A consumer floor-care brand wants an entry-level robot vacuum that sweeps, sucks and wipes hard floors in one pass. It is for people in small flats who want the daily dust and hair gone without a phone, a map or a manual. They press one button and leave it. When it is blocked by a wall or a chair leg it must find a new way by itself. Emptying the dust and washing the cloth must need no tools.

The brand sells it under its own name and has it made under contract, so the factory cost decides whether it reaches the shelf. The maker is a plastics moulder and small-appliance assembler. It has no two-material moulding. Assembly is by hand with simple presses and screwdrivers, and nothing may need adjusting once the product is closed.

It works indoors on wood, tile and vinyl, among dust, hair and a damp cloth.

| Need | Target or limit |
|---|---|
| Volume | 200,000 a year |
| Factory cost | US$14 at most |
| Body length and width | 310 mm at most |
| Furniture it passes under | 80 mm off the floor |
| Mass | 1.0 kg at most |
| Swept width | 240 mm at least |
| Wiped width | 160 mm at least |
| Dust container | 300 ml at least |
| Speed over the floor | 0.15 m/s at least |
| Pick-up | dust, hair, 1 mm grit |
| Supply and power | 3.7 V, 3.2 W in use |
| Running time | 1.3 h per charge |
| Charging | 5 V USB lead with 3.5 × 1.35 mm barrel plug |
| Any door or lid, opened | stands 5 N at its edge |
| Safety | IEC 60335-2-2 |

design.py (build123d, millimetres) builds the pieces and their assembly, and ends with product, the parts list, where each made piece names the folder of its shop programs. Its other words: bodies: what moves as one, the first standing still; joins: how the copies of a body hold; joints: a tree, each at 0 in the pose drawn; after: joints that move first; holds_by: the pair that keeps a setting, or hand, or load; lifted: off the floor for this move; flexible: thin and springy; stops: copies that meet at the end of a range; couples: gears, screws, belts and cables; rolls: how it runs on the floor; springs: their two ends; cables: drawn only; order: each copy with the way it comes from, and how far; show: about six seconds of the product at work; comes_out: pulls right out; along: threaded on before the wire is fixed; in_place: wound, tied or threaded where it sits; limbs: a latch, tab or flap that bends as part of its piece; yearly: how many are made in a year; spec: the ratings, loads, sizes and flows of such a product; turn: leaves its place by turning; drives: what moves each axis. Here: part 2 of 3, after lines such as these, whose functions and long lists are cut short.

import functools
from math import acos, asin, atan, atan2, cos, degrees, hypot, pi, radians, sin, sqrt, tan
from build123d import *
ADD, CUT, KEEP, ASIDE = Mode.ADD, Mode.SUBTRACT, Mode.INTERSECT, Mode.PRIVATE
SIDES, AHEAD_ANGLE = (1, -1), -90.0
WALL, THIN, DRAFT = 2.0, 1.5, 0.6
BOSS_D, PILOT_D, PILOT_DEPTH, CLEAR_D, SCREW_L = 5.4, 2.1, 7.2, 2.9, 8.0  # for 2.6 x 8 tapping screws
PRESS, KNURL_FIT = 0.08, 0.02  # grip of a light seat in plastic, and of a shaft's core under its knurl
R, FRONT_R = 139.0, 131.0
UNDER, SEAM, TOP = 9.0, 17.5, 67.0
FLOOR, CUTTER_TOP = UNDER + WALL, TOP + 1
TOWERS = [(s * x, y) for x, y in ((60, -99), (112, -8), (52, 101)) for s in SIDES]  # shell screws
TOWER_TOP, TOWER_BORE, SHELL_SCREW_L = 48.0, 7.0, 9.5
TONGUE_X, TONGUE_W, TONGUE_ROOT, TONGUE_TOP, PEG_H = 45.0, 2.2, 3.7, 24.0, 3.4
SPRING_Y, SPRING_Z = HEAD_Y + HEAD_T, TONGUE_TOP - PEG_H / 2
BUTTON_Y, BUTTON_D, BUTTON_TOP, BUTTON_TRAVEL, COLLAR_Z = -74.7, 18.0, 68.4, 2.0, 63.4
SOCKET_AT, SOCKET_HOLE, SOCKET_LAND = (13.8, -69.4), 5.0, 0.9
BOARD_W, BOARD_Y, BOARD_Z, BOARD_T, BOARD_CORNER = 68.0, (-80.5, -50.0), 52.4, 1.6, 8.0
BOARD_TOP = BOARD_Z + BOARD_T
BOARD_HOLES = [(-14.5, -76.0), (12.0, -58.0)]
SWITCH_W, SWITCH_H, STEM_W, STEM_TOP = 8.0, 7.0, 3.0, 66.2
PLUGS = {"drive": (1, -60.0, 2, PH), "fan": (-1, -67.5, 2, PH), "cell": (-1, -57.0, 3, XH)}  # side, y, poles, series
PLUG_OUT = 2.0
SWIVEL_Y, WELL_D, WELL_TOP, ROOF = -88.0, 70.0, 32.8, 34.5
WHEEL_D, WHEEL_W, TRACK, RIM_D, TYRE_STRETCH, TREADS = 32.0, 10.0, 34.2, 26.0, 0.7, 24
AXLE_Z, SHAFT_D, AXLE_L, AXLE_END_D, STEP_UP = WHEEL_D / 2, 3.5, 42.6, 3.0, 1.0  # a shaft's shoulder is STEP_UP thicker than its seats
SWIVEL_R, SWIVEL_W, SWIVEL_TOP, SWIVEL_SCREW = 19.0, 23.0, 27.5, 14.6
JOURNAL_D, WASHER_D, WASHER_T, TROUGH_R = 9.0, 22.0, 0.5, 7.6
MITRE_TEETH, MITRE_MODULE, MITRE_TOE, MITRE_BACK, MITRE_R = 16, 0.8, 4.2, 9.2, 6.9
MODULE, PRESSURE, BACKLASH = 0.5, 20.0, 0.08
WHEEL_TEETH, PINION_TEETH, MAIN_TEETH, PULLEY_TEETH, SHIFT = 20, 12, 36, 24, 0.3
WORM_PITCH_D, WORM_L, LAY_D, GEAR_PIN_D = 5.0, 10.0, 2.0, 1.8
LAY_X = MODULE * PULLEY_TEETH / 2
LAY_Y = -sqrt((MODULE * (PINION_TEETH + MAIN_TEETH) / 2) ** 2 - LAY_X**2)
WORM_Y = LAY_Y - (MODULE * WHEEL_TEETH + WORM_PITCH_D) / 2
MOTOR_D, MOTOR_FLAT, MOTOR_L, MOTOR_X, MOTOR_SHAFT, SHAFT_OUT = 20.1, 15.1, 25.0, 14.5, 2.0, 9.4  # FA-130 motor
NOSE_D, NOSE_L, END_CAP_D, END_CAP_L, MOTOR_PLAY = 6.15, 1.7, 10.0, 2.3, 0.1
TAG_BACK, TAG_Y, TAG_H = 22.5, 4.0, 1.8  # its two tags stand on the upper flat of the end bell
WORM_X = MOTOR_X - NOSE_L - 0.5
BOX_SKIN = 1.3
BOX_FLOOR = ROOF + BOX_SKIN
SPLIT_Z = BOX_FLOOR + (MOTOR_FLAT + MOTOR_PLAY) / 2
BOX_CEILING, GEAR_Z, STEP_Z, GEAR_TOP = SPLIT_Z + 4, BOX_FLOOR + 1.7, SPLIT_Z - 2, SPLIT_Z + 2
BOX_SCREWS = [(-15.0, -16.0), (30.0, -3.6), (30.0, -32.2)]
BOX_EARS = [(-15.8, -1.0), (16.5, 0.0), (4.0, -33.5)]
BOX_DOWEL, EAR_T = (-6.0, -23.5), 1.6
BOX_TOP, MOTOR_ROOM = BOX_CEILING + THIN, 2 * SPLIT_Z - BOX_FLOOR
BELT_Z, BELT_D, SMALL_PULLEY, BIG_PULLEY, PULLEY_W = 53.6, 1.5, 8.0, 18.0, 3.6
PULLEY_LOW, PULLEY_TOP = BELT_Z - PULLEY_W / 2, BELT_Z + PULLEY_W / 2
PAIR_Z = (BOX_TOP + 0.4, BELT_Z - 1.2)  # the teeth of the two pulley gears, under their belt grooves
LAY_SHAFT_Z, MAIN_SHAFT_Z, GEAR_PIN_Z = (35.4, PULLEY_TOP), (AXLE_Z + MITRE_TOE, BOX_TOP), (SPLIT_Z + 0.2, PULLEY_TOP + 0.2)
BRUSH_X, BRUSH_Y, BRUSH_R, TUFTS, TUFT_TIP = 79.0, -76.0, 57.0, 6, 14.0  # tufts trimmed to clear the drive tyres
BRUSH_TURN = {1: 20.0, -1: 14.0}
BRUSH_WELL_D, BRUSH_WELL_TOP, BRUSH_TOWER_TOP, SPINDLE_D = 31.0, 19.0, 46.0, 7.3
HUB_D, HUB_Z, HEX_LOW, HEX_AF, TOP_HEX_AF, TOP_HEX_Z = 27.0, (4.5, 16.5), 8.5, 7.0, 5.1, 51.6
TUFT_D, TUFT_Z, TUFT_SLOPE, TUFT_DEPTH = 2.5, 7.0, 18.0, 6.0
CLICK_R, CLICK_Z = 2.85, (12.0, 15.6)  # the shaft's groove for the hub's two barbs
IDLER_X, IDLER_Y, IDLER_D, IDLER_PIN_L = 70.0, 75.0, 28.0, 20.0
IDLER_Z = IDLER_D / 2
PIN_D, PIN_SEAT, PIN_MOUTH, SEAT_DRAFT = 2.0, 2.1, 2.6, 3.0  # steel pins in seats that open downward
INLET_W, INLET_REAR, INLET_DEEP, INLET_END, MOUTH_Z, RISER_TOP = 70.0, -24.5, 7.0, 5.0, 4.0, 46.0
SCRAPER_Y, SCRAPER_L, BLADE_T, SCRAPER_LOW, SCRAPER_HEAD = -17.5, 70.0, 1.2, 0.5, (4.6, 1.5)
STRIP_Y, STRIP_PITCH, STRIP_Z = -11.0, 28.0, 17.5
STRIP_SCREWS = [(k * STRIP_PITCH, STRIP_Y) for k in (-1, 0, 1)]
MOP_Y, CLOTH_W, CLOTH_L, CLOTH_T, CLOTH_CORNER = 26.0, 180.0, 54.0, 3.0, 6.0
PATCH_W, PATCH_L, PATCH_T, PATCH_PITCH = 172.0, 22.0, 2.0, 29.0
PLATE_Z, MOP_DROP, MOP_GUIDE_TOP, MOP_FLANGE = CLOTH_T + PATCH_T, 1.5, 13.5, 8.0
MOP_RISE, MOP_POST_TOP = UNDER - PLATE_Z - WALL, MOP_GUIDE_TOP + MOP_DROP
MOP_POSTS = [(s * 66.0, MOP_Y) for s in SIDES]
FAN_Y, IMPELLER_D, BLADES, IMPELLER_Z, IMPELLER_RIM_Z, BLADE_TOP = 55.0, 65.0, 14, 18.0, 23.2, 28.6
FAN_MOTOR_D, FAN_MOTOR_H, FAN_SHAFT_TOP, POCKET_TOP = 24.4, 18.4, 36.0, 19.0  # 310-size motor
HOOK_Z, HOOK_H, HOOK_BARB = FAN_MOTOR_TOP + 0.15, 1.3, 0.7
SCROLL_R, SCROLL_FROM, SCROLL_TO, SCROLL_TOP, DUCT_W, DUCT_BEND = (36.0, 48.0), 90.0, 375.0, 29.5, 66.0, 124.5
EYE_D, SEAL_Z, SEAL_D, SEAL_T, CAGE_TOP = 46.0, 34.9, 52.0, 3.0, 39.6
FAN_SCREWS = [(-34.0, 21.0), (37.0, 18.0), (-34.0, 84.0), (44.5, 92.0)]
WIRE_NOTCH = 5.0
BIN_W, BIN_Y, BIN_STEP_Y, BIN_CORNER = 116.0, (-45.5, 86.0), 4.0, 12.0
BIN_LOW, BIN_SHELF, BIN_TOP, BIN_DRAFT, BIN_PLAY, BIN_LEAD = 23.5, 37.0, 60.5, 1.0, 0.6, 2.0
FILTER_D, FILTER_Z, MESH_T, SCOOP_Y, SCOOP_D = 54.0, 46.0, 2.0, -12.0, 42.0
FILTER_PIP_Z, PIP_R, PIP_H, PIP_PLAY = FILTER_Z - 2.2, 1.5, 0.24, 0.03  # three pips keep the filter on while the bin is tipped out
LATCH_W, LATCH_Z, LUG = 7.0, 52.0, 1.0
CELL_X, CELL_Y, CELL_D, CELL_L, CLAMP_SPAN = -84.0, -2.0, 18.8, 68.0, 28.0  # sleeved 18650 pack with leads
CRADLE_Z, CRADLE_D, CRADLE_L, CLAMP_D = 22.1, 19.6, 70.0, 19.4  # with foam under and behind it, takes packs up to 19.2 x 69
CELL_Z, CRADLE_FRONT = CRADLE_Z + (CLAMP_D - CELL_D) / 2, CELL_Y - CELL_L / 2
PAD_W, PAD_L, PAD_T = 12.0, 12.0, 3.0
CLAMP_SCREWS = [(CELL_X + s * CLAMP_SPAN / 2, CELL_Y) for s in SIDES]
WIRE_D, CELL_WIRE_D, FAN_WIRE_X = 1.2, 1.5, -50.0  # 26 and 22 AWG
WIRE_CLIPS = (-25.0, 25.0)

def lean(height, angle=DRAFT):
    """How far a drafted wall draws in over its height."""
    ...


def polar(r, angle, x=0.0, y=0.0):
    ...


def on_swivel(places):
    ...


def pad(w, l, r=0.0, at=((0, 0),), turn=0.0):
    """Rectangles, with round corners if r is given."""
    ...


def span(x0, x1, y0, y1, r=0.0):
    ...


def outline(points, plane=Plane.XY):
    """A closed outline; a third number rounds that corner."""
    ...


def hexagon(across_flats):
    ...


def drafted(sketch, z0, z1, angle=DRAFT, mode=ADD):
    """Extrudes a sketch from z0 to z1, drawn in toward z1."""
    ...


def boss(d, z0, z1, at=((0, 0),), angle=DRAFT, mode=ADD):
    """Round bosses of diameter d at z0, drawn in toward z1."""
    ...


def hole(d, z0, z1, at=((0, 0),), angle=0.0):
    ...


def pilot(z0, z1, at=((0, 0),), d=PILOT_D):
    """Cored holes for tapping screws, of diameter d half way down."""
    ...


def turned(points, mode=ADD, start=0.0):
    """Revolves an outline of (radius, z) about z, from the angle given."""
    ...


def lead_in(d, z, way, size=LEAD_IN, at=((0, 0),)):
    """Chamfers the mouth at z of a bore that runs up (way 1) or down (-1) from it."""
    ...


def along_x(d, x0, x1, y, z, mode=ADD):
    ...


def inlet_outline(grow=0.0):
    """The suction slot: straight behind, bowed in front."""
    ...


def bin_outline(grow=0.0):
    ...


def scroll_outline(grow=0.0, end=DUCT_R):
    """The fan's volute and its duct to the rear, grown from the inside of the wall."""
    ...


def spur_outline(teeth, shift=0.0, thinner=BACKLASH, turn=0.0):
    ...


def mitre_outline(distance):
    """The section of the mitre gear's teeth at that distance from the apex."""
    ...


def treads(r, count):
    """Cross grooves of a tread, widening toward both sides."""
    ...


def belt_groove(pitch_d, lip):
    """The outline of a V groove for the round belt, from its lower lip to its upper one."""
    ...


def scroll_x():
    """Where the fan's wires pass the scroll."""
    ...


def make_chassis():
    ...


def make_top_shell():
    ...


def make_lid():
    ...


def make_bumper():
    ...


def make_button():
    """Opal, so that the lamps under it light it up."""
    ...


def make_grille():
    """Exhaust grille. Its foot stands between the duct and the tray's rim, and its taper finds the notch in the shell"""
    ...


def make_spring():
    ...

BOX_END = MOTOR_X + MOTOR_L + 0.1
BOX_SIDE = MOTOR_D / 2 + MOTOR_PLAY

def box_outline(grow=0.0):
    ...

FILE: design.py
def motor_seats(z0):
    """The partition for the motor's nose and the notches for nose and end cap, in either half."""
    drafted(span(MOTOR_X - NOSE_L + 0.1, MOTOR_X - 0.2, WORM_Y - BOX_SIDE - 0.5, WORM_Y + BOX_SIDE + 0.5), z0, SPLIT_Z)
    along_x(NOSE_D + MOTOR_PLAY, MOTOR_X - 3, MOTOR_X + 1, WORM_Y, SPLIT_Z, CUT)
    along_x(END_CAP_D + 2 * MOTOR_PLAY, BOX_END - 1, BOX_END + 3, WORM_Y, SPLIT_Z, CUT)


def lugs(places, ways, d):
    """Round-nosed lugs that run from each place into the gearbox's wall."""
    with BuildSketch() as sketch:
        for (x, y), way in zip(places, ways):
            SlotCenterPoint(polar(2.6, way, x, y), (x, y), d)
    return sketch.sketch


@functools.cache
def make_gearbox_base():
    lay = [(LAY_X, LAY_Y)]
    with BuildPart() as base:
        drafted(box_outline(THIN), SPLIT_Z, ROOF)
        drafted(lugs(BOX_SCREWS, (0, 270, 90), BOSS_D), SPLIT_Z, ROOF)
        drafted(lugs(BOX_EARS, (0, 180, 90), BOSS_D + 0.8), SPLIT_Z, SPLIT_Z - EAR_T, 2)
        drafted(box_outline(), SPLIT_Z, BOX_FLOOR, mode=CUT)
        motor_seats(BOX_FLOOR)
        boss(JOURNAL_D, ROOF, ROOF - 0.8, angle=5)
        boss(SHAFT_D + STEP_UP + 3, BOX_FLOOR, GEAR_Z - 0.2)
        boss(LAY_D + 2.6, BOX_FLOOR, GEAR_Z - 0.2, lay)
        boss(4.4, BOX_FLOOR, SPLIT_Z, [BOX_DOWEL])
        hole(SHAFT_D + STEP_UP + 0.15, ROOF - 0.8, GEAR_Z)
        lead_in(SHAFT_D + STEP_UP + 0.15, GEAR_Z - 0.2, -1)
        hole(LAY_D + 0.15, GEAR_Z, LAY_SHAFT_Z[0], lay)
        lead_in(LAY_D + 0.15, GEAR_Z - 0.2, -1, at=lay)
        hole(2.1, SPLIT_Z, BOX_FLOOR, [BOX_DOWEL], DRAFT)
        pilot(SPLIT_Z, BOX_FLOOR, BOX_SCREWS)
        hole(CLEAR_D, SPLIT_Z, SPLIT_Z - EAR_T, BOX_EARS)
    return base.part


def cover_body(grow, low, high, step_x):
    """Low over the gears, high over the motor."""
    with BuildPart() as body:
        drafted(box_outline(grow), SPLIT_Z, high)
        drafted(span(-BOX_END, step_x, -BOX_END, BOX_END), high + 1, low, 1, CUT)
    return body.part


def cover_room():
    return cover_body(0, BOX_CEILING, MOTOR_ROOM, MOTOR_X)


@functools.cache
def make_gearbox_cover():
    lay, pin, bearing = [(LAY_X, LAY_Y)], [(-LAY_X, LAY_Y)], PAIR_Z[0] - 0.2
    with BuildPart() as cover:
        add(cover_body(THIN, BOX_TOP, MOTOR_ROOM + BOX_SKIN, MOTOR_X - THIN))
        drafted(lugs(BOX_SCREWS, (0, 270, 90), BOSS_D), SPLIT_Z, SPLIT_Z + EAR_T, 2)
        add(cover_room(), mode=CUT)
        motor_seats(BOX_CEILING)
        drafted(span(MOTOR_X + TAG_BACK - 3, BOX_END + 4, WORM_Y - TAG_Y - 2, WORM_Y + TAG_Y + 2), MOTOR_ROOM + BOX_SKIN, SPLIT_Z, 1, CUT)  # for the motor's tags, leads and capacitor
        boss(SHAFT_D + 2.8, BOX_CEILING, SPLIT_Z + 0.5)
        boss(LAY_D + STEP_UP + 2.6, BOX_CEILING, GEAR_TOP + 0.3, lay)
        boss(LAY_D + 2.6, BOX_CEILING, GEAR_PIN_Z[0] - 1.2, pin)
        boss(LAY_D + 2.6, BOX_TOP, bearing, lay + pin)
        boss(3.4, BOX_CEILING, SPLIT_Z, [BOX_DOWEL])
        boss(2, SPLIT_Z, SPLIT_Z - 2.5, [BOX_DOWEL], 2)
        hole(SHAFT_D + 0.15, SPLIT_Z, BOX_TOP)  # open, so that an anvil can back the shaft while the mitre gear is pressed on
        lead_in(SHAFT_D + 0.15, SPLIT_Z + 0.5, 1)
        hole(LAY_D + STEP_UP + 0.15, GEAR_TOP, bearing, lay)
        lead_in(LAY_D + STEP_UP + 0.15, GEAR_TOP + 0.3, 1, at=lay)
        hole(GEAR_PIN_D - KNURL_FIT, GEAR_PIN_Z[0], bearing, pin)
        lead_in(GEAR_PIN_D - KNURL_FIT, bearing, -1, at=pin)
        hole(CLEAR_D, SPLIT_Z, SPLIT_Z + EAR_T, BOX_SCREWS)
    return cover.part


WORM_BORE = SHAFT_OUT - (MOTOR_X - WORM_X)  # blind: the motor's shaft bottoms in it
WORM_CREST = WORM_X - LAY_X


@functools.cache
def make_worm():
    """Single start, right hand; z runs away from the motor."""
    lead, tip, root = pi * MODULE, WORM_PITCH_D / 2 + MODULE, WORM_PITCH_D / 2 - 1.25 * MODULE
    start = (WORM_CREST + lead / 2) % lead - 2 * lead

    def half(r):
        return lead / 4 + BACKLASH + (r - WORM_PITCH_D / 2) * tan(radians(PRESSURE))

    with BuildPart() as worm:
        boss(2 * tip, 0, WORM_L, angle=0)
        gap = outline([(r, start + s * half(r)) for r, s in ((root, -1), (tip + 0.1, -1), (tip + 0.1, 1), (root, 1))], Plane.XZ)
        turn = sweep(gap, Edge.make_helix(lead, lead, root, (0, 0, start)), is_frenet=True, mode=ASIDE)
        for k in range(int(WORM_L / lead) + 4):
            add(Pos(0, 0, k * lead) * turn, mode=CUT, clean=False)
        hole(MOTOR_SHAFT - KNURL_FIT, 0, WORM_BORE)
        lead_in(MOTOR_SHAFT - KNURL_FIT, 0, 1, 0.2)
    return worm.part


@functools.cache
def make_worm_wheel():
    """The worm wheel with the pinion under it."""
    with BuildPart() as wheel:
        drafted(spur_outline(PINION_TEETH, SHIFT), GEAR_Z, STEP_Z, 0)
        drafted(spur_outline(WHEEL_TEETH, 0, 0.14, 180 / WHEEL_TEETH), STEP_Z, GEAR_TOP, 0)
        hole(LAY_D - KNURL_FIT, GEAR_Z, GEAR_TOP)
        lead_in(LAY_D - KNURL_FIT, GEAR_TOP, -1)
    return wheel.part


@functools.cache
def make_main_gear():
    top = STEP_Z - 0.4
    with BuildPart() as gear:
        drafted(spur_outline(MAIN_TEETH, -SHIFT, BACKLASH, 180 / MAIN_TEETH), GEAR_Z, top, 0)
        hole(MODULE * MAIN_TEETH - 4.4, top, GEAR_Z + THIN, angle=2)
        boss(SHAFT_D + 3.2, GEAR_Z + THIN, SPLIT_Z + 0.2)
        hole(SHAFT_D - KNURL_FIT, GEAR_Z, SPLIT_Z + 1)
        lead_in(SHAFT_D - KNURL_FIT, GEAR_Z, 1)
    return gear.part


@functools.cache
def make_pulley_gear():
    """The groove lies above the teeth, so that a belt slips on and off over the lip."""
    r, (low, top) = SMALL_PULLEY / 2 + 0.6, PAIR_Z
    with BuildPart() as gear:
        drafted(spur_outline(PULLEY_TEETH), low, top, 0)
        turned([(0, top), (r, top), *belt_groove(SMALL_PULLEY, r), (r, PULLEY_TOP), (0, PULLEY_TOP)])
        turned([(2.3, low), (2.4, top - 1.3), (4, top - 1.3), (4.1, low)], CUT)
        hole(LAY_D - KNURL_FIT, low, PULLEY_TOP)
        lead_in(LAY_D - KNURL_FIT, low, 1)
    return gear.part


@functools.cache
def make_mitre_gear():
    """The origin is the apex of its cone."""
    with BuildPart() as gear:
        loft([Pos(0, 0, z) * mitre_outline(z).face() for z in (MITRE_TOE, MITRE_BACK)], ruled=True)
        boss(2 * MITRE_R, 0, MITRE_BACK + 1, angle=0, mode=KEEP)
        turned([(3.1, MITRE_BACK), (3.2, MITRE_BACK - 2), (4.1, MITRE_BACK - 2), (5.1, MITRE_BACK)], CUT)
        hole(SHAFT_D - KNURL_FIT, MITRE_TOE, MITRE_BACK)
        lead_in(SHAFT_D - KNURL_FIT, MITRE_TOE, 1)
        lead_in(SHAFT_D - KNURL_FIT, MITRE_BACK, -1)
    return gear.part


def rod_profile(d, z0, z1, middle=()):
    """A pin with chamfered ends; middle: the (radius, z) of its steps."""
    r, edge = d / 2, 0.3
    return [(0, z0), (r - edge, z0), (r, z0 + edge), *middle, (r, z1 - edge), (r - edge, z1), (0, z1)]


def shoulder(d, z0, z1):
    """The thicker length of a shaft, whose ends stop the gears that are pressed on."""
    return [(d / 2, z0), ((d + STEP_UP) / 2, z0), ((d + STEP_UP) / 2, z1), (d / 2, z1)]


def rod(profile):
    with BuildPart() as shaft:
        turned(profile)
    return shaft.part


LAY_PROFILE = rod_profile(LAY_D, *LAY_SHAFT_Z, shoulder(LAY_D, GEAR_TOP, PAIR_Z[0]))
MAIN_PROFILE = rod_profile(SHAFT_D, *MAIN_SHAFT_Z, shoulder(SHAFT_D, AXLE_Z + MITRE_BACK, GEAR_Z))
AXLE_NECK = [(AXLE_END_D / 2, SWIVEL_W / 2 + 0.4), (SHAFT_D / 2, SWIVEL_W / 2 - 0.1)]  # the mitre gear passes freely over the thinner ends
AXLE_PROFILE = rod_profile(AXLE_END_D, -AXLE_L / 2, AXLE_L / 2, [*[(r, -z) for r, z in AXLE_NECK], *shoulder(SHAFT_D, -MITRE_TOE, 2 - MITRE_TOE), *AXLE_NECK[::-1]])


@functools.cache
def make_lay_shaft():
    return rod(LAY_PROFILE)


@functools.cache
def make_main_shaft():
    return rod(MAIN_PROFILE)


@functools.cache
def make_axle():
    return rod(AXLE_PROFILE)


GEAR_PIN_PROFILE = [*rod_profile(GEAR_PIN_D, *GEAR_PIN_Z)[:3], (GEAR_PIN_D / 2, GEAR_PIN_Z[1]), (1.8, GEAR_PIN_Z[1]), (1.8, GEAR_PIN_Z[1] + 0.7), (1.5, GEAR_PIN_Z[1] + 1), (0, GEAR_PIN_Z[1] + 1)]


@functools.cache
def make_gear_pin():
    return rod(GEAR_PIN_PROFILE)


def swivel_outline(inset=0.0):
    with BuildSketch() as sketch:
        Circle(SWIVEL_R - inset)
        Rectangle(SWIVEL_W - 2 * inset, 2 * SWIVEL_R, mode=KEEP)
    return sketch.sketch


SWIVEL_SCREWS = [(0, s * SWIVEL_SCREW) for s in SIDES]


@functools.cache
def make_swivel_housing():
    ceiling = AXLE_Z + MITRE_BACK + 0.3
    with BuildPart() as housing:
        drafted(swivel_outline(), AXLE_Z, SWIVEL_TOP)
        drafted(swivel_outline(WALL), AXLE_Z, ceiling, mode=CUT)
        boss(BOSS_D + 0.2, ceiling, AXLE_Z, SWIVEL_SCREWS)
        boss(JOURNAL_D, SWIVEL_TOP, ROOF - 1.1)
        chamfer(housing.edges().group_by(Axis.Z)[-1], 0.3)
        hole(SHAFT_D + STEP_UP + 0.42, ceiling, ROOF - 1.1, angle=DRAFT)
        pilot(AXLE_Z, ceiling, SWIVEL_SCREWS)
        along_x(SHAFT_D + 0.16, -SWIVEL_R, SWIVEL_R, 0, AXLE_Z, CUT)
    return housing.part


def trough(r, width):
    with BuildPart() as body:
        along_x(2 * r, -width, width, 0, AXLE_Z)
        drafted(pad(width, 3 * r), AXLE_Z, AXLE_Z - r - 1, mode=KEEP)
    return body.part


@functools.cache
def make_swivel_cap():
    inside = SWIVEL_W - 2 * WALL
    with BuildPart() as cap:
        drafted(swivel_outline(), AXLE_Z, AXLE_Z - WALL)
        add(trough(TROUGH_R + 1.6, SWIVEL_W))
        add(trough(TROUGH_R, inside), mode=CUT)
        boss(2, AXLE_Z, AXLE_Z + 1.5, [(s * (inside / 2 - 1.1), k * 9.8) for s, k in ((1, 1), (1, -1), (-1, 1), (-1, -1))], 8)
        hole(CLEAR_D, AXLE_Z, AXLE_Z - WALL, SWIVEL_SCREWS)
        along_x(SHAFT_D + 0.16, -SWIVEL_R, SWIVEL_R, 0, AXLE_Z, CUT)
    return cap.part


def rim_profile(r):
    """The wheel's rim with the ridge that keeps the tyre, from one side to the other."""
    half = [(r - 0.1, WHEEL_W / 2), (r, 1.2), (r + 0.5, 0.6), (r + 0.52, 0)]
    return [(a, -z) for a, z in half] + half[-2::-1]


def wheel_hollows(r, hub_d, hub_l):
    """Cores a wheel out from both sides, leaving its web, hub and five spokes."""
    for s in SIDES:
        hole(2 * r, s * WHEEL_W / 2, s * 0.8, angle=1)
        boss(hub_d, s * 0.8, s * hub_l / 2)
        for k in range(5):
            drafted(pad(r - 1.2, 1.1, 0, [polar(r / 2 + 1.2, 72 * k)], 72 * k), s * 0.8, s * (WHEEL_W / 2 - 2), 1)


@functools.cache
def make_wheel_hub():
    """The bore is blind: the axle enters from -z and bottoms in it."""
    face = WHEEL_W / 2 + 0.4
    with BuildPart() as hub:
        turned([(0, -WHEEL_W / 2), *rim_profile(RIM_D / 2), (0, WHEEL_W / 2)])
        wheel_hollows(RIM_D / 2 - 1.6, AXLE_END_D + 3.6, 2 * face)
        hole(AXLE_END_D - KNURL_FIT, -face, (AXLE_L - TRACK) / 2)
        lead_in(AXLE_END_D - KNURL_FIT, -face, 1, 0.4)
    return hub.part


def crown(r):
    half = [(r - 0.8, WHEEL_W / 2), (r - 0.1, WHEEL_W / 2 - 2), (r, 0)]
    return half + [(a, -z) for a, z in half[-2::-1]]


@functools.cache
def make_tyre():
    with BuildPart() as tyre:
        turned([*rim_profile((RIM_D - TYRE_STRETCH) / 2), *crown(WHEEL_D / 2)])
        treads(WHEEL_D / 2, TREADS)
    return tyre.part


@functools.cache
def make_idler():
    with BuildPart() as idler:
        turned([(0, WHEEL_W / 2), *crown(IDLER_D / 2), (0, -WHEEL_W / 2)])
        treads(IDLER_D / 2, TREADS - 4)
        wheel_hollows(IDLER_D / 2 - 2.4, PIN_D + 3.4, WHEEL_W + 1.8)
        hole(PIN_D + 0.2, -WHEEL_W, WHEEL_W)
    return idler.part


# ---------------------------------------------------------------- side brushes

FLANGE_TOP = BRUSH_WELL_TOP - 0.3


@functools.cache
def make_brush_shaft():
    """Runs in its tower; one hexagon takes the pulley, and the hub clicks onto the other"""
    shoulder = BRUSH_TOWER_TOP + 0.1
    with BuildPart() as shaft:
        boss(11, HUB_Z[1], FLANGE_TOP, angle=2)
        boss(SPINDLE_D, FLANGE_TOP, shoulder)
        drafted(hexagon(HEX_AF), HUB_Z[1], HEX_LOW)
        turned([(CLICK_R + 1.6, CLICK_Z[0]), (CLICK_R, CLICK_Z[0] + 1.6), (CLICK_R, CLICK_Z[1] - 0.2), (CLICK_R + 1.6, CLICK_Z[1])], CUT, 15)
        drafted(hexagon(TOP_HEX_AF), shoulder, TOP_HEX_Z)
        hole(3.8, HEX_LOW, TOP_HEX_Z - 9.5, angle=DRAFT)
        pilot(TOP_HEX_Z, TOP_HEX_Z - 8)
    return shaft.part


@functools.cache
def make_brush_pulley():
    r, low, seat = BIG_PULLEY / 2 + 0.7, BRUSH_TOWER_TOP + 0.15, TOP_HEX_Z + 1.6
    with BuildPart() as pulley:
        turned([(0, low), (4.3, low), (4.4, PULLEY_LOW), (r, PULLEY_LOW), *belt_groove(BIG_PULLEY, r), (r, PULLEY_TOP), (r - 2.8, PULLEY_TOP), (r - 2.9, seat), (0, seat)])
        for k in range(4):
            drafted(pad(r - 6, 1.1, 0, [polar(r / 2 + 0.5, 90 * k)], 90 * k), seat, PULLEY_TOP - 0.4, 1)
        drafted(hexagon(TOP_HEX_AF + 0.1), low, TOP_HEX_Z, mode=CUT)
        hole(CLEAR_D, TOP_HEX_Z, seat)
    return pulley.part


TUFT_SEAT = Plane((HUB_D / 2, 0, TUFT_Z), x_dir=(0, 1, 0), z_dir=(cos(radians(TUFT_SLOPE)), 0, -sin(radians(TUFT_SLOPE))))


def tongue_window():
    """The opening under a tongue's barb; its top is the ramp that lets the hub pull off"""
    low, ramp = HUB_Z[0], CLICK_Z[0] + 1.1
    with BuildPart() as window:
        extrude(outline([(2.1, low), (3.75, low), (3.6, ramp), (2.3, ramp + 1.3)], Plane.YZ), 3, both=True)
        drafted(pad(3.9, 12), low, CLICK_Z[1], 1, KEEP)
    return window.part


def hub_tongue():
    top = CLICK_Z[1] - 0.4
    with BuildPart() as tongue:
        drafted(span(-1.5, 1.5, CLICK_R, 5), HUB_Z[0] + 2, top)
        extrude(outline([(CLICK_R - 0.2, top - 1.2), (CLICK_R + 1.2, top + 0.2), (CLICK_R - 0.2, top + 0.2)], Plane.YZ), 2, both=True, mode=CUT)
    return tongue.part


def brush_hub_blank():
    """The hub as moulded"""
    r, (low, top) = HUB_D / 2, HUB_Z
    with BuildPart() as hub:
        turned([(0, low + 0.6), (r - 6, low + 0.6), (r - 5, low), (r, low, 0.8), (r + 0.2, top), (r - 1.5, top), (r - 1.65, low + 2.2), (0, low + 2.2)])
        boss(HEX_AF + 4.2, low + 2, top)
        for k in range(TUFTS):
            drafted(pad(6.2, 4.3, 0, [polar(r - 3.9, 360 * k / TUFTS)], 360 * k / TUFTS), low + 2, TUFT_Z + 4.2, 1)
        drafted(hexagon(HEX_AF + 0.25), top, low + 2.2, mode=CUT)
        drafted(pad(5, 3.4, 0, [(0, s * 4.3) for s in SIDES]), top, low + 2.2, mode=CUT)
        with PolarLocations(0, 2):
            add(hub_tongue())
            add(tongue_window(), mode=CUT)
    return hub.part


@functools.cache
def make_brush_hub():
    with BuildPart() as hub:
        add(brush_hub_blank())
        with PolarLocations(0, TUFTS):
            add(Solid.make_cylinder(TUFT_D / 2, TUFT_DEPTH + 1, TUFT_SEAT.offset(-TUFT_DEPTH)), mode=CUT)
    return hub.part


@functools.cache
def make_tuft():
    slope, d, flat = radians(TUFT_SLOPE), TUFT_D + 0.1, 1.4
    reach, drop = sqrt(BRUSH_R**2 - (TUFT_TIP / 2) ** 2) - HUB_D / 2 - 0.2, TUFT_Z - flat / 2 - 0.05
    length, lift = reach * cos(slope) + drop * sin(slope), reach * sin(slope) - drop * cos(slope)
    with BuildPart() as tuft:
        boss(d, -TUFT_DEPTH + 0.1, 0.5, angle=0)
        with BuildSketch(Plane.XY.offset(0.5)):
            Circle(d / 2)
        for share in (0.35, 0.7, 1):
            with BuildSketch(Plane.XY.offset(share * length)):
                with Locations((0, lift * share**2 * (3 - share) / 2)):
                    Ellipse((d + share * (TUFT_TIP - d)) / 2, (d + share * (flat - d)) / 2)
        loft()
        with BuildSketch(Plane.XZ):
            for k in range(6):
                x, start = (k - 2.5) * TUFT_TIP / 7, 0.62 + 0.1 * (k % 3)
                Polygon((x * (0.2 + 0.8 * start), start * length), (x + 0.25, length + 1), (x - 0.25, length + 1), align=None)
        extrude(amount=lift + 3, both=True, mode=CUT)
    return tuft.part


BELT_SPAN = hypot(BRUSH_X - LAY_X, BRUSH_Y - SWIVEL_Y - LAY_Y)


@functools.cache
def make_belt():
    """Round belt as fitted, from the small pulley along x to the large one"""
    small, big = SMALL_PULLEY / 2, BIG_PULLEY / 2
    a = degrees(acos((small - big) / BELT_SPAN))
    with BuildPart() as belt:
        with BuildLine() as path:
            Line(polar(small, a), polar(big, a, BELT_SPAN))
            ThreePointArc(polar(big, a, BELT_SPAN), (BELT_SPAN + big, 0), polar(big, -a, BELT_SPAN))
            Line(polar(big, -a, BELT_SPAN), polar(small, -a))
            ThreePointArc(polar(small, -a), (-small, 0), polar(small, a))
        with BuildSketch(Plane(path.line @ 0, z_dir=path.line % 0)):
            Circle(BELT_D / 2)
        sweep(path=path.line)
    return belt.part


# ---------------------------------------------------------------- fan, bin, scraper and mop


def blade_outline():
    with BuildSketch() as sketch:
        SlotArc(Edge.make_three_point_arc(polar(EYE_D / 2, 0), polar(27.2, -14), polar(IMPELLER_D / 2 - 1.1, -33)), 1.4)
    return sketch.sketch

@functools.cache
def make_impeller():
    """The dished disc and the swept-back blades keep the load within the motor's rating at any flow."""
    r, dome, skin = IMPELLER_D / 2, HOOK_Z + HOOK_H + 0.7, 1.2
    with BuildPart() as impeller:
        with PolarLocations(0, BLADES):
            drafted(blade_outline(), IMPELLER_Z + skin / 2, BLADE_TOP, 1)
        turned([(18, IMPELLER_Z), (r, IMPELLER_Z), (r, IMPELLER_RIM_Z + skin / 2), (19.5, IMPELLER_Z + skin / 2)], CUT)
        turned([(0, dome), (14.9, dome, 0.8), (17.3, IMPELLER_Z, 1.2), (19.7, IMPELLER_Z), (r, IMPELLER_RIM_Z), (r, IMPELLER_RIM_Z + skin), (19.5, IMPELLER_Z + skin),
                (18.2, IMPELLER_Z + skin, 0.4), (15.8, dome + skin, 2), (2.7, dome + skin), (2.4, FAN_SHAFT_TOP + 1), (0, FAN_SHAFT_TOP + 1)])
        hole(MOTOR_SHAFT - KNURL_FIT, dome, FAN_SHAFT_TOP)  # blind: the motor's shaft bottoms in it
        lead_in(MOTOR_SHAFT - KNURL_FIT, dome, 1)
    return impeller.part


CAGE_R = (5.0, EYE_D / 2 - 0.6)  # the top and the foot of the cone over the impeller


def swirl_openings():
    with BuildSketch() as sketch:
        Circle(CAGE_R[1] - 0.3)
        with PolarLocations(0, 8):
            SlotArc(Edge.make_three_point_arc(polar(3, 0), polar(14, 36), polar(EYE_D / 2 + 1, 66)), 1.4, mode=CUT)
        Circle(CAGE_R[0] + 0.3, mode=CUT)
    return sketch.sketch


def fan_intake():
    """The seat of the bin's seal, and the swirl grille that rises inside it."""
    eye, seat, skin = EYE_D / 2, SEAL_D / 2 + 0.6, 1.6
    with BuildPart() as intake:
        turned([(0, CAGE_TOP), (CAGE_R[0], CAGE_TOP), (CAGE_R[1], SEAL_Z), (seat, SEAL_Z), (seat + 5, SCROLL_TOP), (seat + 2.7, SCROLL_TOP), (seat - 0.8, SEAL_Z - skin),
                (eye + 1.5, SEAL_Z - skin), (eye + 1.4, SCROLL_TOP), (eye + 0.1, SCROLL_TOP), (eye, SEAL_Z - skin - 0.2), (CAGE_R[0], CAGE_TOP - skin), (0, CAGE_TOP - skin)])
        drafted(swirl_openings(), SCROLL_TOP, CAGE_TOP, 0, CUT)
    return intake.part


@functools.cache
def make_fan_cover():
    fan, top = [(0, FAN_Y)], SCROLL_TOP + 1.8
    with BuildPart() as cover:
        drafted(scroll_outline(WALL), SCROLL_TOP, top, 0)
        boss(BOSS_D + 1.6, SCROLL_TOP, top, FAN_SCREWS, 0)
        for x, y in FAN_SCREWS:
            way = degrees(atan2(y - FAN_Y, x)) if y < 90 else 13
            drafted(pad(6, 6, 0, [polar(-3, way, x, y)], way), SCROLL_TOP, top, 0)
        hole(SEAL_D + 7, SCROLL_TOP, top, fan, 25)
        with Locations(*fan):
            add(fan_intake())
        drafted(pad(1.8, WIRE_NOTCH - 0.3, 0, [(scroll_x(), FAN_Y)]), SCROLL_TOP, FLOOR + 2)  # shuts the wires' notch
        drafted(pad(1.4, 4, 0, [(s * (DUCT_W / 2 - 0.85), DUCT_BEND + 3) for s in SIDES]), SCROLL_TOP, SCROLL_TOP - 2, 5)
        hole(CLEAR_D, SCROLL_TOP, top, FAN_SCREWS)
    return cover.part


def bin_body(inset):
    with BuildPart() as body:
        drafted(bin_outline(-inset), BIN_TOP, BIN_LOW + inset, BIN_DRAFT)
        chamfer(body.edges().group_by(Axis.Z)[0], BIN_LEAD - 0.6 * inset)
        drafted(span(-R, R, BIN_STEP_Y - inset, R), BIN_LOW - 1, BIN_SHELF + inset, 2, CUT)
    return body.part


COLLAR_R = FILTER_D / 2 - lean(FILTER_PIP_Z - BIN_SHELF - THIN, 1)


@functools.cache
def make_bin():
    """Deep in front round the riser of the inlet, shallow behind over the fan."""
    fan = [(0, FAN_Y)]
    with BuildPart() as tub:
        add(bin_body(0))
        drafted(pad(BIN_W + 2 * LUG, LATCH_W + 1, 0, [(0, SCOOP_Y)]), BIN_TOP, LATCH_Z, BIN_DRAFT)  # lugs for the cover's latches
        add(bin_body(THIN), mode=CUT)
        drafted(inlet_outline(THIN), BIN_LOW + THIN, RISER_TOP)
        drafted(inlet_outline(THIN), BIN_LOW, MOUTH_Z)
        drafted(inlet_outline(0.1), MOUTH_Z, RISER_TOP, mode=CUT)
        boss(FILTER_D, BIN_SHELF + THIN, FILTER_Z, fan, 1)
        with Locations((0, FAN_Y, FILTER_PIP_Z)):
            with PolarLocations(COLLAR_R + PIP_H - PIP_R, 3, 90):
                Sphere(PIP_R, rotation=(0, 0, 180))
        hole(FILTER_D - 3, FILTER_Z, BIN_SHELF + THIN, fan, 1)
        hole(EYE_D, BIN_SHELF + THIN, BIN_SHELF, fan, 1)
    return tub.part


LATCH_PLACES = [Pos(s * BIN_W / 2, SCOOP_Y, 0) * Rot(0, 0, 90 - 90 * s) for s in SIDES]


def latch_window():
    """The opening over a latch's barb; x runs outward from the bin's rim."""
    with BuildPart() as window:
        drafted(span(-0.12, LUG + 0.3, -LATCH_W / 2 - 0.5, LATCH_W / 2 + 0.5), BIN_TOP + THIN, LATCH_Z - 0.2)
    return window.part


def cover_latch():
    """Hooks under the bin's lug; a thumbnail pulls it outward."""
    low = LATCH_Z - 2.2
    with BuildPart() as latch:
        drafted(span(-2, LUG + 1.7, -LATCH_W / 2 - 2.5, LATCH_W / 2 + 2.5), BIN_TOP, BIN_TOP + THIN, 2)
        drafted(span(0.05, LUG + 1.5, -LATCH_W / 2, LATCH_W / 2), BIN_TOP, low)
        extrude(outline([(-0.1, low + 1.8), (LUG + 0.4, low - 0.2), (-0.1, low - 0.2)], Plane.XZ), LATCH_W, both=True, mode=CUT)
    return latch.part


@functools.cache
def make_bin_cover():
    top, lip_low = BIN_TOP + THIN, BIN_TOP - 3.5
    with BuildPart() as cover:
        drafted(bin_outline(), BIN_TOP, top, 2)
        drafted(bin_outline(-THIN - 0.15), BIN_TOP, lip_low, BIN_DRAFT)
        drafted(bin_outline(-THIN - 1.4), lip_low, BIN_TOP, 1, CUT)
        drafted(pad(56, 1.6, 0.6, [(0, y) for y in (SCOOP_Y, FAN_Y)]), top, TOP - WALL, 2)  # the lid bears on these
        for angle in (0, 90):
            drafted(pad(6, 1.3, 0, [(0, FAN_Y)], angle), BIN_TOP, FILTER_Z + THIN + MESH_T + 0.5)  # shuts the filter in
        with Locations(*LATCH_PLACES):
            add(cover_latch())
            add(latch_window(), mode=CUT)
    return cover.part


@functools.cache
def make_filter_frame():
    low, top = FILTER_Z - 4, FILTER_Z + THIN
    bore = FILTER_D - 2 * lean(low - BIN_SHELF - THIN, 1) + 2 * PIP_PLAY
    with BuildPart() as frame:
        boss(bore + 3, low, top, angle=1)
        hole(bore, low, FILTER_Z, angle=1)
        with Locations((0, 0, FILTER_PIP_Z)):
            Torus(COLLAR_R + PIP_H - PIP_R, PIP_R + PIP_PLAY, mode=CUT)
        with BuildSketch(Plane.XY.offset(FILTER_Z)):
            Circle(FILTER_D / 2 - 3)
            for angle in (0, 60, 120):
                Rectangle(FILTER_D, 1.6, rotation=angle, mode=CUT)
            Circle(3, mode=CUT)
        extrude(amount=THIN, mode=CUT)
    return frame.part


@functools.cache
def make_filter_mesh():
    """A screen laminated on filter fleece: the screen holds the fluff, the fleece the fine dust."""
    with BuildPart() as mesh:
        boss(FILTER_D, 0, MESH_T, angle=0)
    return mesh.part


@functools.cache
def make_bin_seal():
    """Soft open-cell PU, 2.5 kPa at the 30 % that it is squeezed: it pushes the bin up with 1.2 N."""
    with BuildPart() as seal:
        boss(SEAL_D, 0, SEAL_T, angle=0)
        hole(EYE_D, 0, SEAL_T)
    return seal.part


SCRAPER_SECTION = [(-BLADE_T / 2, SCRAPER_LOW), (BLADE_T / 2, SCRAPER_LOW), (BLADE_T / 2, FLOOR), (SCRAPER_HEAD[0] / 2, FLOOR), (SCRAPER_HEAD[0] / 2, FLOOR + SCRAPER_HEAD[1]),
                   (-SCRAPER_HEAD[0] / 2, FLOOR + SCRAPER_HEAD[1]), (-SCRAPER_HEAD[0] / 2, FLOOR), (-BLADE_T / 2, FLOOR)]


@functools.cache
def make_scraper():
    with BuildPart() as scraper:
        extrude(outline(SCRAPER_SECTION, Plane.YZ), SCRAPER_L / 2, both=True)
    return scraper.part


@functools.cache
def make_clamp_strip():
    """Its front leg squeezes the scraper's head, its rear leg stands on the floor."""
    half, front, rear = SCRAPER_L / 2 + 1, SCRAPER_Y - 0.9, STRIP_Y + 5
    with BuildPart() as strip:
        drafted(span(-half, half, front - 0.2, rear + 0.2, 1), STRIP_Z, STRIP_Z + THIN, 2)
        drafted(span(1 - half, half - 1, front, front + 1.8), STRIP_Z, FLOOR + SCRAPER_HEAD[1] - 0.25)
        drafted(span(1 - half, half - 1, rear - 1.4, rear), STRIP_Z, FLOOR)
        hole(CLEAR_D, STRIP_Z, STRIP_Z + THIN, STRIP_SCREWS)
    return strip.part


@functools.cache
def make_mop_plate():
    """Floats on two posts, and presses the cloth down by the mop's weight alone, 0.4 N dry and 0.6 N damp, which the drive can drag."""
    top = PLATE_Z + WALL
    with BuildPart() as plate:
        drafted(pad(CLOTH_W - 4, CLOTH_L - 1, CLOTH_CORNER - 3, [(0, MOP_Y)]), PLATE_Z, top, 3)
        boss(BOSS_D + 0.2, top, MOP_POST_TOP, MOP_POSTS)
        pilot(MOP_POST_TOP, MOP_POST_TOP - SCREW_L - 0.7, MOP_POSTS)
    return plate.part


@functools.cache
def make_patch():
    """Hook tape and loop tape, pressed together."""
    with BuildPart() as patch:
        drafted(pad(PATCH_W, PATCH_L, 2), 0, PATCH_T, 0)
    return patch.part


@functools.cache
def make_cloth():
    with BuildPart() as cloth:
        drafted(pad(CLOTH_W, CLOTH_L, CLOTH_CORNER), 0, CLOTH_T, 0)
    return cloth.part


@functools.cache
def make_cell_pad():
    """One presses the cell up into its clamp, one against its front stop."""
    with BuildPart() as cushion:
        drafted(pad(PAD_W, PAD_L, 1), 0, PAD_T, 0)
    return cushion.part


@functools.cache
def make_cell_clamp():
    """The origin is on the cradle's axis."""
    width = 14.0
    with BuildPart() as clamp:
        Cylinder(CLAMP_D / 2 + THIN, width, rotation=(90, 0, 0))
        drafted(pad(CLAMP_SPAN + 7, width), 1, 1 + EAR_T, 0)
        Cylinder(CLAMP_D / 2, width, rotation=(90, 0, 0), mode=CUT)
        drafted(pad(CLAMP_SPAN + 6.8, width - 0.2, 2), 1, CELL_D, 1, KEEP)
        hole(CLEAR_D, 1, 1 + EAR_T, [(s * CLAMP_SPAN / 2, 0) for s in SIDES])
    return clamp.part


@functools.cache
def make_board():
    with BuildPart() as board:
        drafted(outline(BOARD_OUTLINE), 0, BOARD_T, 0)
        hole(CLEAR_D, 0, BOARD_T, BOARD_HOLES)
    return board.part


BOARD_OUTLINE = [(s * x, y) for s in SIDES for x, y in ((BOARD_W / 2 - BOARD_CORNER, BOARD_Y[0]), (BOARD_W / 2, BOARD_Y[0] + BOARD_CORNER), (BOARD_W / 2, BOARD_Y[1]))[::s]]

# ---------------------------------------------------------------- bought parts


def tapping_screw(d, length):
    head, high = 1.89 * d, 0.83 * d
    with BuildPart() as screw:
        turned([(0, -length), (0.1 * d, -length), (d / 2, 0.8 * d - length), (d / 2, 0), (head / 2, 0), (head / 2, 0.58 * high), (0.33 * head, high), (0, high)])
        for angle in (0, 90):
            drafted(pad(0.55 * head, 0.14 * head, 0, turn=angle), high, 0.4 * high, 8, CUT)
    return screw.part


@functools.cache
def make_screw():
    return tapping_screw(2.6, SCREW_L)


@functools.cache
def make_shell_screw():
    return tapping_screw(2.9, SHELL_SCREW_L)


@functools.cache
def make_mop_screw():
    with BuildPart() as screw:
        add(tapping_screw(2.6, SCREW_L))
        boss(MOP_FLANGE, 0, 0.6, angle=0)
    return screw.part


@functools.cache
def make_idler_pin():
    return rod(rod_profile(PIN_D, 0, IDLER_PIN_L))


@functools.cache
def make_thrust_washer():
    with BuildPart() as washer:
        boss(WASHER_D, 0, WASHER_T, angle=0)
        hole(JOURNAL_D - PRESS, 0, WASHER_T)
    return washer.part


@functools.cache
def make_drive_motor():
    """130-size can; its shaft runs along z from the front face."""
    back = -MOTOR_L - END_CAP_L
    with BuildPart() as motor:
        boss(MOTOR_D, -MOTOR_L, 0, angle=0)
        drafted(pad(MOTOR_D, MOTOR_FLAT), -MOTOR_L, 0, 0, KEEP)
        boss(NOSE_D, 0, NOSE_L, angle=0)
        boss(END_CAP_D, -MOTOR_L, back, angle=0)
        drafted(pad(1.8, TAG_H, 0, [(s * TAG_Y, -(MOTOR_FLAT + TAG_H) / 2) for s in SIDES]), -TAG_BACK, 0.4 - TAG_BACK, 0)
        hole(MOTOR_SHAFT + 0.06, NOSE_L, -MOTOR_L)
    return motor.part


@functools.cache
def make_drive_rotor():
    return rod(rod_profile(MOTOR_SHAFT, -MOTOR_L + 0.1, SHAFT_OUT))


@functools.cache
def make_fan_motor():
    with BuildPart() as motor:
        turned([(0, 0), (FAN_MOTOR_D / 2 - 0.3, 0), (FAN_MOTOR_D / 2, 0.3), (FAN_MOTOR_D / 2, FAN_MOTOR_H, 0.4), (3.2, FAN_MOTOR_H), (3.2, FAN_MOTOR_H + 0.6), (0, FAN_MOTOR_H + 0.6)])
        drafted(pad(4, 1.2, 0, [(-FAN_MOTOR_D / 2 - 1, s * 1.2) for s in SIDES]), 0.6, 1, 0)
        hole(MOTOR_SHAFT + 0.06, FAN_MOTOR_H + 1, 1)
    return motor.part


@functools.cache
def make_fan_rotor():
    return rod(rod_profile(MOTOR_SHAFT, 1.1, FAN_SHAFT_TOP - FLOOR))


@functools.cache
def make_cell():
    with BuildPart() as cell:
        turned([(0, 0), (CELL_D / 2, 0, 0.5), (CELL_D / 2, CELL_L, 0.5), (0, CELL_L)])
    return cell.part


@functools.cache
def make_switch():
    with BuildPart() as switch:
        drafted(pad(SWITCH_W, SWITCH_W), 0, SWITCH_H, 0)
        drafted(pad(4.1, 4.1), 2.5, SWITCH_H - 1, 0, CUT)
        drafted(pad(STEM_W + 0.1, STEM_W + 0.1), SWITCH_H - 1, SWITCH_H, 0, CUT)
    return switch.part


@functools.cache
def make_plunger():
    with BuildPart() as plunger:
        drafted(pad(4, 4), 2.5 + BUTTON_TRAVEL, SWITCH_H - 1, 0)
        drafted(pad(STEM_W, STEM_W), SWITCH_H - 1, STEM_TOP - BOARD_TOP, 0)
    return plunger.part


@functools.cache
def make_socket():
    """Upright socket for a 3.5 x 1.35 barrel plug."""
    shoulder, top = TOP - WALL - 0.5 - BOARD_TOP, TOP - SOCKET_LAND - 0.5 - BOARD_TOP
    with BuildPart() as socket:
        drafted(pad(5.4, 7), 0, shoulder, 0)
        boss(SOCKET_HOLE - 0.3, shoulder, top, angle=0)
        hole(3.7, top, top - 9)
        boss(1.3, top - 9, top - 1.5, angle=0)
    return socket.part


def header(name):
    """JST side-entry header; its mouth is at x = 0 and faces +x."""
    _, _, poles, (pitch, deep, high) = PLUGS[name]
    width = pitch * (poles + 1) - 0.1
    with BuildPart() as shell:
        drafted(span(-deep, 0, -width / 2, width / 2), 0, high, 0)
        drafted(span(-high, 0, 0.5 - width / 2, width / 2 - 0.5), 0.6, high - 0.6, 0, CUT)
        drafted(span(-4, 0, -0.7, 0.7), high - 0.6, high, 0, CUT)
    return shell.part


def plug(name):
    _, _, poles, (pitch, _, high) = PLUGS[name]
    width = pitch * (poles + 1) - 0.1
    with BuildPart() as housing:
        drafted(pad(high, width - 1 + PRESS / 2, 0, [(-high / 2, 0)]), 0.6, high - 0.6, 0)
        drafted(span(-3.8, 0, -0.6, 0.6), high - 0.6, high - 0.1, 0)
        drafted(span(0, PLUG_OUT, -width / 2, width / 2), 0.3, high, 0)
    return housing.part


@functools.cache
def make_motor_header():
    return header("drive")


@functools.cache
def make_cell_header():
    return header("cell")


@functools.cache
def make_motor_plug():
    return plug("drive")


@functools.cache
def make_cell_plug():
    return plug("cell")


# ---------------------------------------------------------------- places

SWIVEL = Pos(0, SWIVEL_Y, 0)
FAN = Pos(0, FAN_Y, 0)
UPSIDE_DOWN = Rot(180, 0, 0)
MOTOR_PLACE = Plane((MOTOR_X, SWIVEL_Y + WORM_Y, SPLIT_Z), x_dir=(0, 1, 0), z_dir=(-1, 0, 0)).location
HUB_PLACES = [Pos(s * BRUSH_X, BRUSH_Y, 0) * Rot(0, 0, BRUSH_TURN[s]) for s in SIDES]
SCREW_SEATS = [  # gearbox cover, gearbox ears, swivel cap, pulleys, clamp strip, fan cover, cell clamp, board
    *[Pos(x, y, SPLIT_Z + EAR_T) for x, y in on_swivel(BOX_SCREWS)],
    *[Pos(x, y, SPLIT_Z) for x, y in on_swivel(BOX_EARS)],
    *[Pos(x, y, AXLE_Z - WALL) * UPSIDE_DOWN for x, y in on_swivel(SWIVEL_SCREWS)],
    *[Pos(s * BRUSH_X, BRUSH_Y, TOP_HEX_Z + 1.6) for s in SIDES],
    *[Pos(x, y, STRIP_Z + THIN) for x, y in STRIP_SCREWS],
    *[Pos(x, y, SCROLL_TOP + 1.8) for x, y in FAN_SCREWS],
    *[Pos(x, y, CRADLE_Z + 1 + EAR_T) for x, y in CLAMP_SCREWS],
    *[Pos(x, y, BOARD_TOP) for x, y in BOARD_HOLES],
]


def lying(x, y, z):
    """Turns a piece's z along +x, with its own x pointing down."""
    return Pos(x, y, z) * Rot(0, 90, 0)


def plug_place(name):
    side, y = PLUGS[name][:2]
    return Pos(side * BOARD_W / 2, y, BOARD_TOP) * Rot(0, 0, 90 - 90 * side)


def belt_place(side):
    return Pos(side * LAY_X, SWIVEL_Y + LAY_Y, BELT_Z) * Rot(0, 0, degrees(atan2(BRUSH_Y - SWIVEL_Y - LAY_Y, side * (BRUSH_X - LAY_X))))


if __name__ == "__main__":
    assembly = Compound(children=[
        Location() * make_chassis(),  # Chassis-1
        Location() * make_top_shell(),  # Top shell-1
        Location() * make_lid(),  # Lid-1
        Location() * make_bumper(),  # Bumper-1
        *[Pos(s * TONGUE_X, SPRING_Y, SPRING_Z) * Rot(-90, 0, 0) * make_spring() for s in SIDES],  # Bumper spring
        Pos(0, BUTTON_Y, 0) * make_button(),  # Button-1
        Location() * make_grille(),  # Exhaust grille-1
        SWIVEL * make_gearbox_base(),  # Gearbox base-1
        SWIVEL * make_gearbox_cover(),  # Gearbox cover-1
        MOTOR_PLACE * make_drive_motor(),  # Drive motor-1
        MOTOR_PLACE * make_drive_rotor(),  # Drive rotor-1
        MOTOR_PLACE * Pos(0, 0, MOTOR_X - WORM_X) * make_worm(),  # Worm-1
        SWIVEL * Pos(LAY_X, LAY_Y, 0) * make_worm_wheel(),  # Worm wheel-1
        SWIVEL * Pos(LAY_X, LAY_Y, 0) * make_lay_shaft(),  # Lay shaft-1
        SWIVEL * Pos(LAY_X, LAY_Y, 0) * make_pulley_gear(),  # Pulley gear-1
        SWIVEL * Pos(-LAY_X, LAY_Y, 0) * Rot(0, 0, 180 / PULLEY_TEETH) * make_pulley_gear(),  # Pulley gear-2
        SWIVEL * Pos(-LAY_X, LAY_Y, 0) * make_gear_pin(),  # Gear pin-1
        SWIVEL * make_main_gear(),  # Main gear-1
        SWIVEL * make_main_shaft(),  # Main shaft-1
        SWIVEL * Pos(0, 0, AXLE_Z) * make_mitre_gear(),  # Mitre gear-1
        SWIVEL * Pos(0, 0, AXLE_Z) * Rot(0, -90, 0) * Rot(0, 0, 180 / MITRE_TEETH) * make_mitre_gear(),  # Mitre gear-2
        SWIVEL * Pos(0, 0, SWIVEL_TOP) * make_thrust_washer(),  # Thrust washer-1
        SWIVEL * make_swivel_housing(),  # Swivel housing-1
        SWIVEL * make_swivel_cap(),  # Swivel cap-1
        lying(0, SWIVEL_Y, AXLE_Z) * make_axle(),  # Axle-1
        *[lying(s * TRACK / 2, SWIVEL_Y, AXLE_Z) * Rot(90 - 90 * s, 0, 0) * make_wheel_hub() for s in SIDES],  # Wheel hub
        *[lying(s * TRACK / 2, SWIVEL_Y, AXLE_Z) * make_tyre() for s in SIDES],  # Tyre
        *[lying(s * IDLER_X, IDLER_Y, IDLER_Z) * make_idler() for s in SIDES],  # Idler
        *[lying(s * IDLER_X - IDLER_PIN_L / 2, IDLER_Y, IDLER_Z) * make_idler_pin() for s in SIDES],  # Idler pin
        *[place * make_brush_shaft() for place in HUB_PLACES],  # Brush shaft
        *[place * make_brush_pulley() for place in HUB_PLACES],  # Brush pulley
        *[place * make_brush_hub() for place in HUB_PLACES],  # Brush hub
        *[place * Rot(0, 0, 360 * k / TUFTS) * TUFT_SEAT.location * make_tuft() for place in HUB_PLACES for k in range(TUFTS)],  # Tuft
        *[belt_place(s) * make_belt() for s in SIDES],  # Belt
        FAN * Pos(0, 0, FLOOR) * make_fan_motor(),  # Fan motor-1
        FAN * Pos(0, 0, FLOOR) * make_fan_rotor(),  # Fan rotor-1
        FAN * make_impeller(),  # Impeller-1
        Location() * make_fan_cover(),  # Fan cover-1
        Location() * make_bin(),  # Dust bin-1
        Location() * make_bin_cover(),  # Bin cover-1
        FAN * make_filter_frame(),  # Filter frame-1
        FAN * Pos(0, 0, FILTER_Z + THIN) * make_filter_mesh(),  # Filter mesh-1
        FAN * Pos(0, 0, BIN_SHELF - SEAL_T) * make_bin_seal(),  # Bin seal-1
        Pos(0, SCRAPER_Y, 0) * make_scraper(),  # Scraper-1
        Location() * make_clamp_strip(),  # Clamp strip-1
        Location() * make_mop_plate(),  # Mop plate-1
        *[Pos(x, y, MOP_POST_TOP) * make_mop_screw() for x, y in MOP_POSTS],  # Mop screw
        *[Pos(0, MOP_Y + s * PATCH_PITCH / 2, CLOTH_T) * make_patch() for s in SIDES],  # Mop patch
        Pos(0, MOP_Y, 0) * make_cloth(),  # Mop cloth-1
        Pos(CELL_X, CELL_Y + CELL_L / 2, CELL_Z) * Rot(90, 0, 0) * make_cell(),  # Cell-1
        Pos(CELL_X, CELL_Y, FLOOR) * make_cell_pad(),  # Cell pad-1
        Pos(CELL_X, CRADLE_FRONT + CRADLE_L, FLOOR + PAD_L / 2 + 1) * Rot(90 - DRAFT, 0, 0) * Pos(0, 0, -lean(PAD_L / 2 + 1)) * make_cell_pad(),  # Cell pad-2
        Pos(CELL_X, CELL_Y, CRADLE_Z) * make_cell_clamp(),  # Cell clamp-1
        Pos(0, 0, BOARD_Z) * make_board(),  # Board-1
        Pos(0, BUTTON_Y, BOARD_TOP) * make_switch(),  # Power switch-1
        Pos(0, BUTTON_Y, BOARD_TOP) * make_plunger(),  # Switch plunger-1
        Pos(*SOCKET_AT, BOARD_TOP) * make_socket(),  # Charging socket-1
        *[plug_place(name) * make_motor_header() for name in ("drive", "fan")],  # Motor header
        *[plug_place(name) * make_motor_plug() for name in ("drive", "fan")],  # Motor plug
        plug_place("cell") * make_cell_header(),  # Cell header-1
        plug_place("cell") * make_cell_plug(),  # Cell plug-1
        *[place * make_screw() for place in SCREW_SEATS],  # Screw
        *[Pos(x, y, TOWER_TOP - WALL) * UPSIDE_DOWN * make_shell_screw() for x, y in TOWERS],  # Shell screw
    ])

# ---------------------------------------------------------------- product

UP, DOWN, LEFT, RIGHT, AHEAD, BACK = [0, 0, 1], [0, 0, -1], [1, 0, 0], [-1, 0, 0], [0, -1, 0], [0, 1, 0]
WHITE, BLACK, NATURAL = "white plastic", "black plastic", "#f0eee6 plastic"
DRIVE_MOTOR = "brushed DC motor FA-130, 3.7 V 7000 rpm 0.35 A 1.3 W, knurled shaft, 100 nF across its tags"
FAN_MOTOR = "brushed DC motor 310, 24.4 x 18.4, carbon brushes, 3.7 V 9000 rpm 0.5 A 1.9 W, knurled shaft, 100 nF across its tags"
SWITCH = "latching push switch 8 x 8, 2 poles, 30 V 0.1 A each, with return spring"


def made(folder, material, finish, **more):
    return {"folder": folder, "material": material, "finish": finish, **more}


def copies(name, first, last):
    return [f"{name}-{k}" for k in range(first, last + 1)]


def put(names, way, travel, **more):
    return {"put": [names] if isinstance(names, str) else names, "from": way, "travel": travel, **more}


def hinge(name, on, moves, at, axis, **more):
    return {"name": name, "type": "hinge", "on": on, "moves": moves, "at": at, "axis": axis, **more}


def wire(colour, name, pole, points, arrives, d=WIRE_D):
    """One core from a pole of the named plug, through the points, to its terminal."""
    side, y, poles, (pitch, _, high) = PLUGS[name]
    start = [side * (BOARD_W / 2 + PLUG_OUT), y + pitch * (pole - (poles - 1) / 2), BOARD_TOP + high / 2]
    through = [["body", start, [side, 0, 0]], *[["body", list(p), list(way)] for p, way in points], ["body", *arrives]]
    return {"d": d, "finish": f"{colour} plastic", "through": through}


def drive_wire(colour, pole):
    k, high = 2 * pole - 1, SPLIT_Z + MOTOR_FLAT / 2 + TAG_H - WIRE_D / 2
    y = SWIVEL_Y + WORM_Y - k * TAG_Y
    points = [((48 + k, -64 + k, 50), (0.3, -0.6, -0.7)), ((50.5 + 1.2 * k, -80, SPLIT_Z), AHEAD), ((50.5 + 1.2 * k, y + 12, SPLIT_Z + 1), AHEAD), ((48.5 + k, y + 2.5, high - 2.5), (-0.5, -0.6, 0.6))]
    return wire(colour, "drive", pole, points, ([MOTOR_X + TAG_BACK, y, high], RIGHT))


def fan_wire(colour, pole):
    k, low = 2 * pole - 1, FLOOR + 0.8
    x = FAN_WIRE_X + 0.65 * k
    points = [((-46 + k, -66 + k, 46), (-0.25, 0.2, -0.95)), ((x, -57, 24), (0, 0.4, -0.9)), ((x, -42, low), BACK), *[((x, y, low), BACK) for y in WIRE_CLIPS],
              ((x, FAN_Y - 8 - k, low), BACK), ((scroll_x() - 2, FAN_Y - 1.2 * k, low), LEFT), ((scroll_x() + 4, FAN_Y - 1.2 * k, low), LEFT)]
    return wire(colour, "fan", pole, points, ([-FAN_MOTOR_D / 2 - 3, FAN_Y - 1.2 * k, low], LEFT))


def cell_wire(colour, pole):
    k = pole - 1
    points = [((-54, -57 + 2.5 * k, 50), (-0.75, 0, -0.65)), ((-71, -55 + 2.5 * k, 31), (-0.8, 0.2, -0.55)), ((CELL_X + 2 * k, -43, CELL_Z + 2.5), BACK)]
    return wire(colour, "cell", pole, points, ([CELL_X + 2 * k, CRADLE_FRONT, CELL_Z + 2.5], BACK), CELL_WIRE_D)


def brush_group(n, side):
    tufts = [put(name, [*polar(cos(radians(TUFT_SLOPE)), BRUSH_TURN[side] + 360 * k / TUFTS), -sin(radians(TUFT_SLOPE))], 10)
             for k, name in enumerate(copies("Tuft", TUFTS * (n - 1) + 1, TUFTS * n))]
    return {"group": f"brush {n}", "steps": [{"put": [f"Brush hub-{n}"]}, *tufts]}


def pressed_group(name, first, second, way):
    return {"group": name, "steps": [{"put": first}, put(second, way, 25)]}


product = {
    "name": "Sweeping and mopping robot vacuum",
    "yearly": 200000,
    "pieces": {
        "Chassis": made("chassis", "ABS", BLACK),
        "Top shell": made("top_shell", "ABS", WHITE),
        "Lid": made("lid", "ABS", WHITE),
        "Bumper": made("bumper", "ABS", WHITE),
        "Button": made("button", "PC", "opal white plastic"),
        "Exhaust grille": made("grille", "ABS", "dark grey plastic"),
        "Bumper spring": made("spring", "stainless steel 304", "stainless steel"),
        "Gearbox base": made("gearbox_base", "acetal (POM)", BLACK),
        "Gearbox cover": made("gearbox_cover", "acetal (POM)", BLACK),
        "Worm": made("worm", "acetal (POM)", NATURAL),
        "Worm wheel": made("worm_wheel", "PA6", NATURAL),
        "Main gear": made("main_gear", "acetal (POM)", NATURAL),
        "Pulley gear": made("pulley_gear", "acetal (POM)", NATURAL),
        "Mitre gear": made("mitre_gear", "acetal (POM)", NATURAL),
        "Lay shaft": made("lay_shaft", "cold-heading steel C10C", "nickel"),
        "Main shaft": made("main_shaft", "cold-heading steel C10C", "nickel"),
        "Axle": made("axle", "cold-heading steel C10C", "nickel"),
        "Gear pin": made("gear_pin", "cold-heading steel C10C", "nickel"),
        "Swivel housing": made("swivel_housing", "acetal (POM)", BLACK),
        "Swivel cap": made("swivel_cap", "acetal (POM)", BLACK),
        "Wheel hub": made("wheel_hub", "ABS", BLACK),
        "Tyre": made("tyre", "TPE", "black rubber"),
        "Idler": made("idler", "PP", BLACK),
        "Brush shaft": made("brush_shaft", "acetal (POM)", BLACK),
        "Brush pulley": made("brush_pulley", "acetal (POM)", BLACK),
        "Brush hub": made("brush_hub", "PP", BLACK),
        "Impeller": made("impeller", "PP", "#d8dade plastic"),
        "Fan cover": made("fan_cover", "ABS", BLACK),
        "Dust bin": made("bin", "ABS", "#b9bfd0 plastic"),
        "Bin cover": made("bin_cover", "PC", "clear"),
        "Filter frame": made("filter_frame", "ABS", WHITE),
        "Filter mesh": made("filter_mesh", "fabric", "white fabric"),
        "Bin seal": made("bin_seal", "foam", "black foam"),
        "Scraper": made("scraper", "TPE", "#c9cbc4 plastic"),
        "Clamp strip": made("clamp_strip", "ABS", BLACK),
        "Mop plate": made("mop_plate", "ABS", BLACK),
        "Mop patch": made("patch", "fabric", "white fabric"),
        "Mop cloth": made("cloth", "fabric", "#8fb8d8 fabric"),
        "Cell pad": made("cell_pad", "foam", "black foam"),
        "Cell clamp": made("cell_clamp", "ABS", BLACK),
        "Board": made("board", "FR4", "green"),
        "Screw": {"bought": "TAPPING 2.6x8"},
        "Shell screw": {"bought": "TAPPING 2.9x9.5"},
        "Mop screw": {"bought": f"flange-head tapping screw 2.6 x 8, flange {MOP_FLANGE:g}", "material": "steel", "finish": "zinc steel", "grams": 0.6,
                      "threads": [{"male": True, "d": 2.6, "pitch": -0.9, "from": [0, 0, 0], "to": [0, 0, -SCREW_L]}]},
        "Idler pin": {"bought": "ISO2338 2x20"},
        "Thrust washer": {"bought": "PTFE thrust washer 9 x 22 x 0.5", "material": "PTFE", "finish": WHITE, "grams": 0.35},
        "Drive motor": {"bought": DRIVE_MOTOR, "material": "steel", "finish": "zinc steel", "grams": 16},
        "Drive rotor": {"bought": DRIVE_MOTOR, "material": "steel", "finish": "steel", "grams": 0.8},
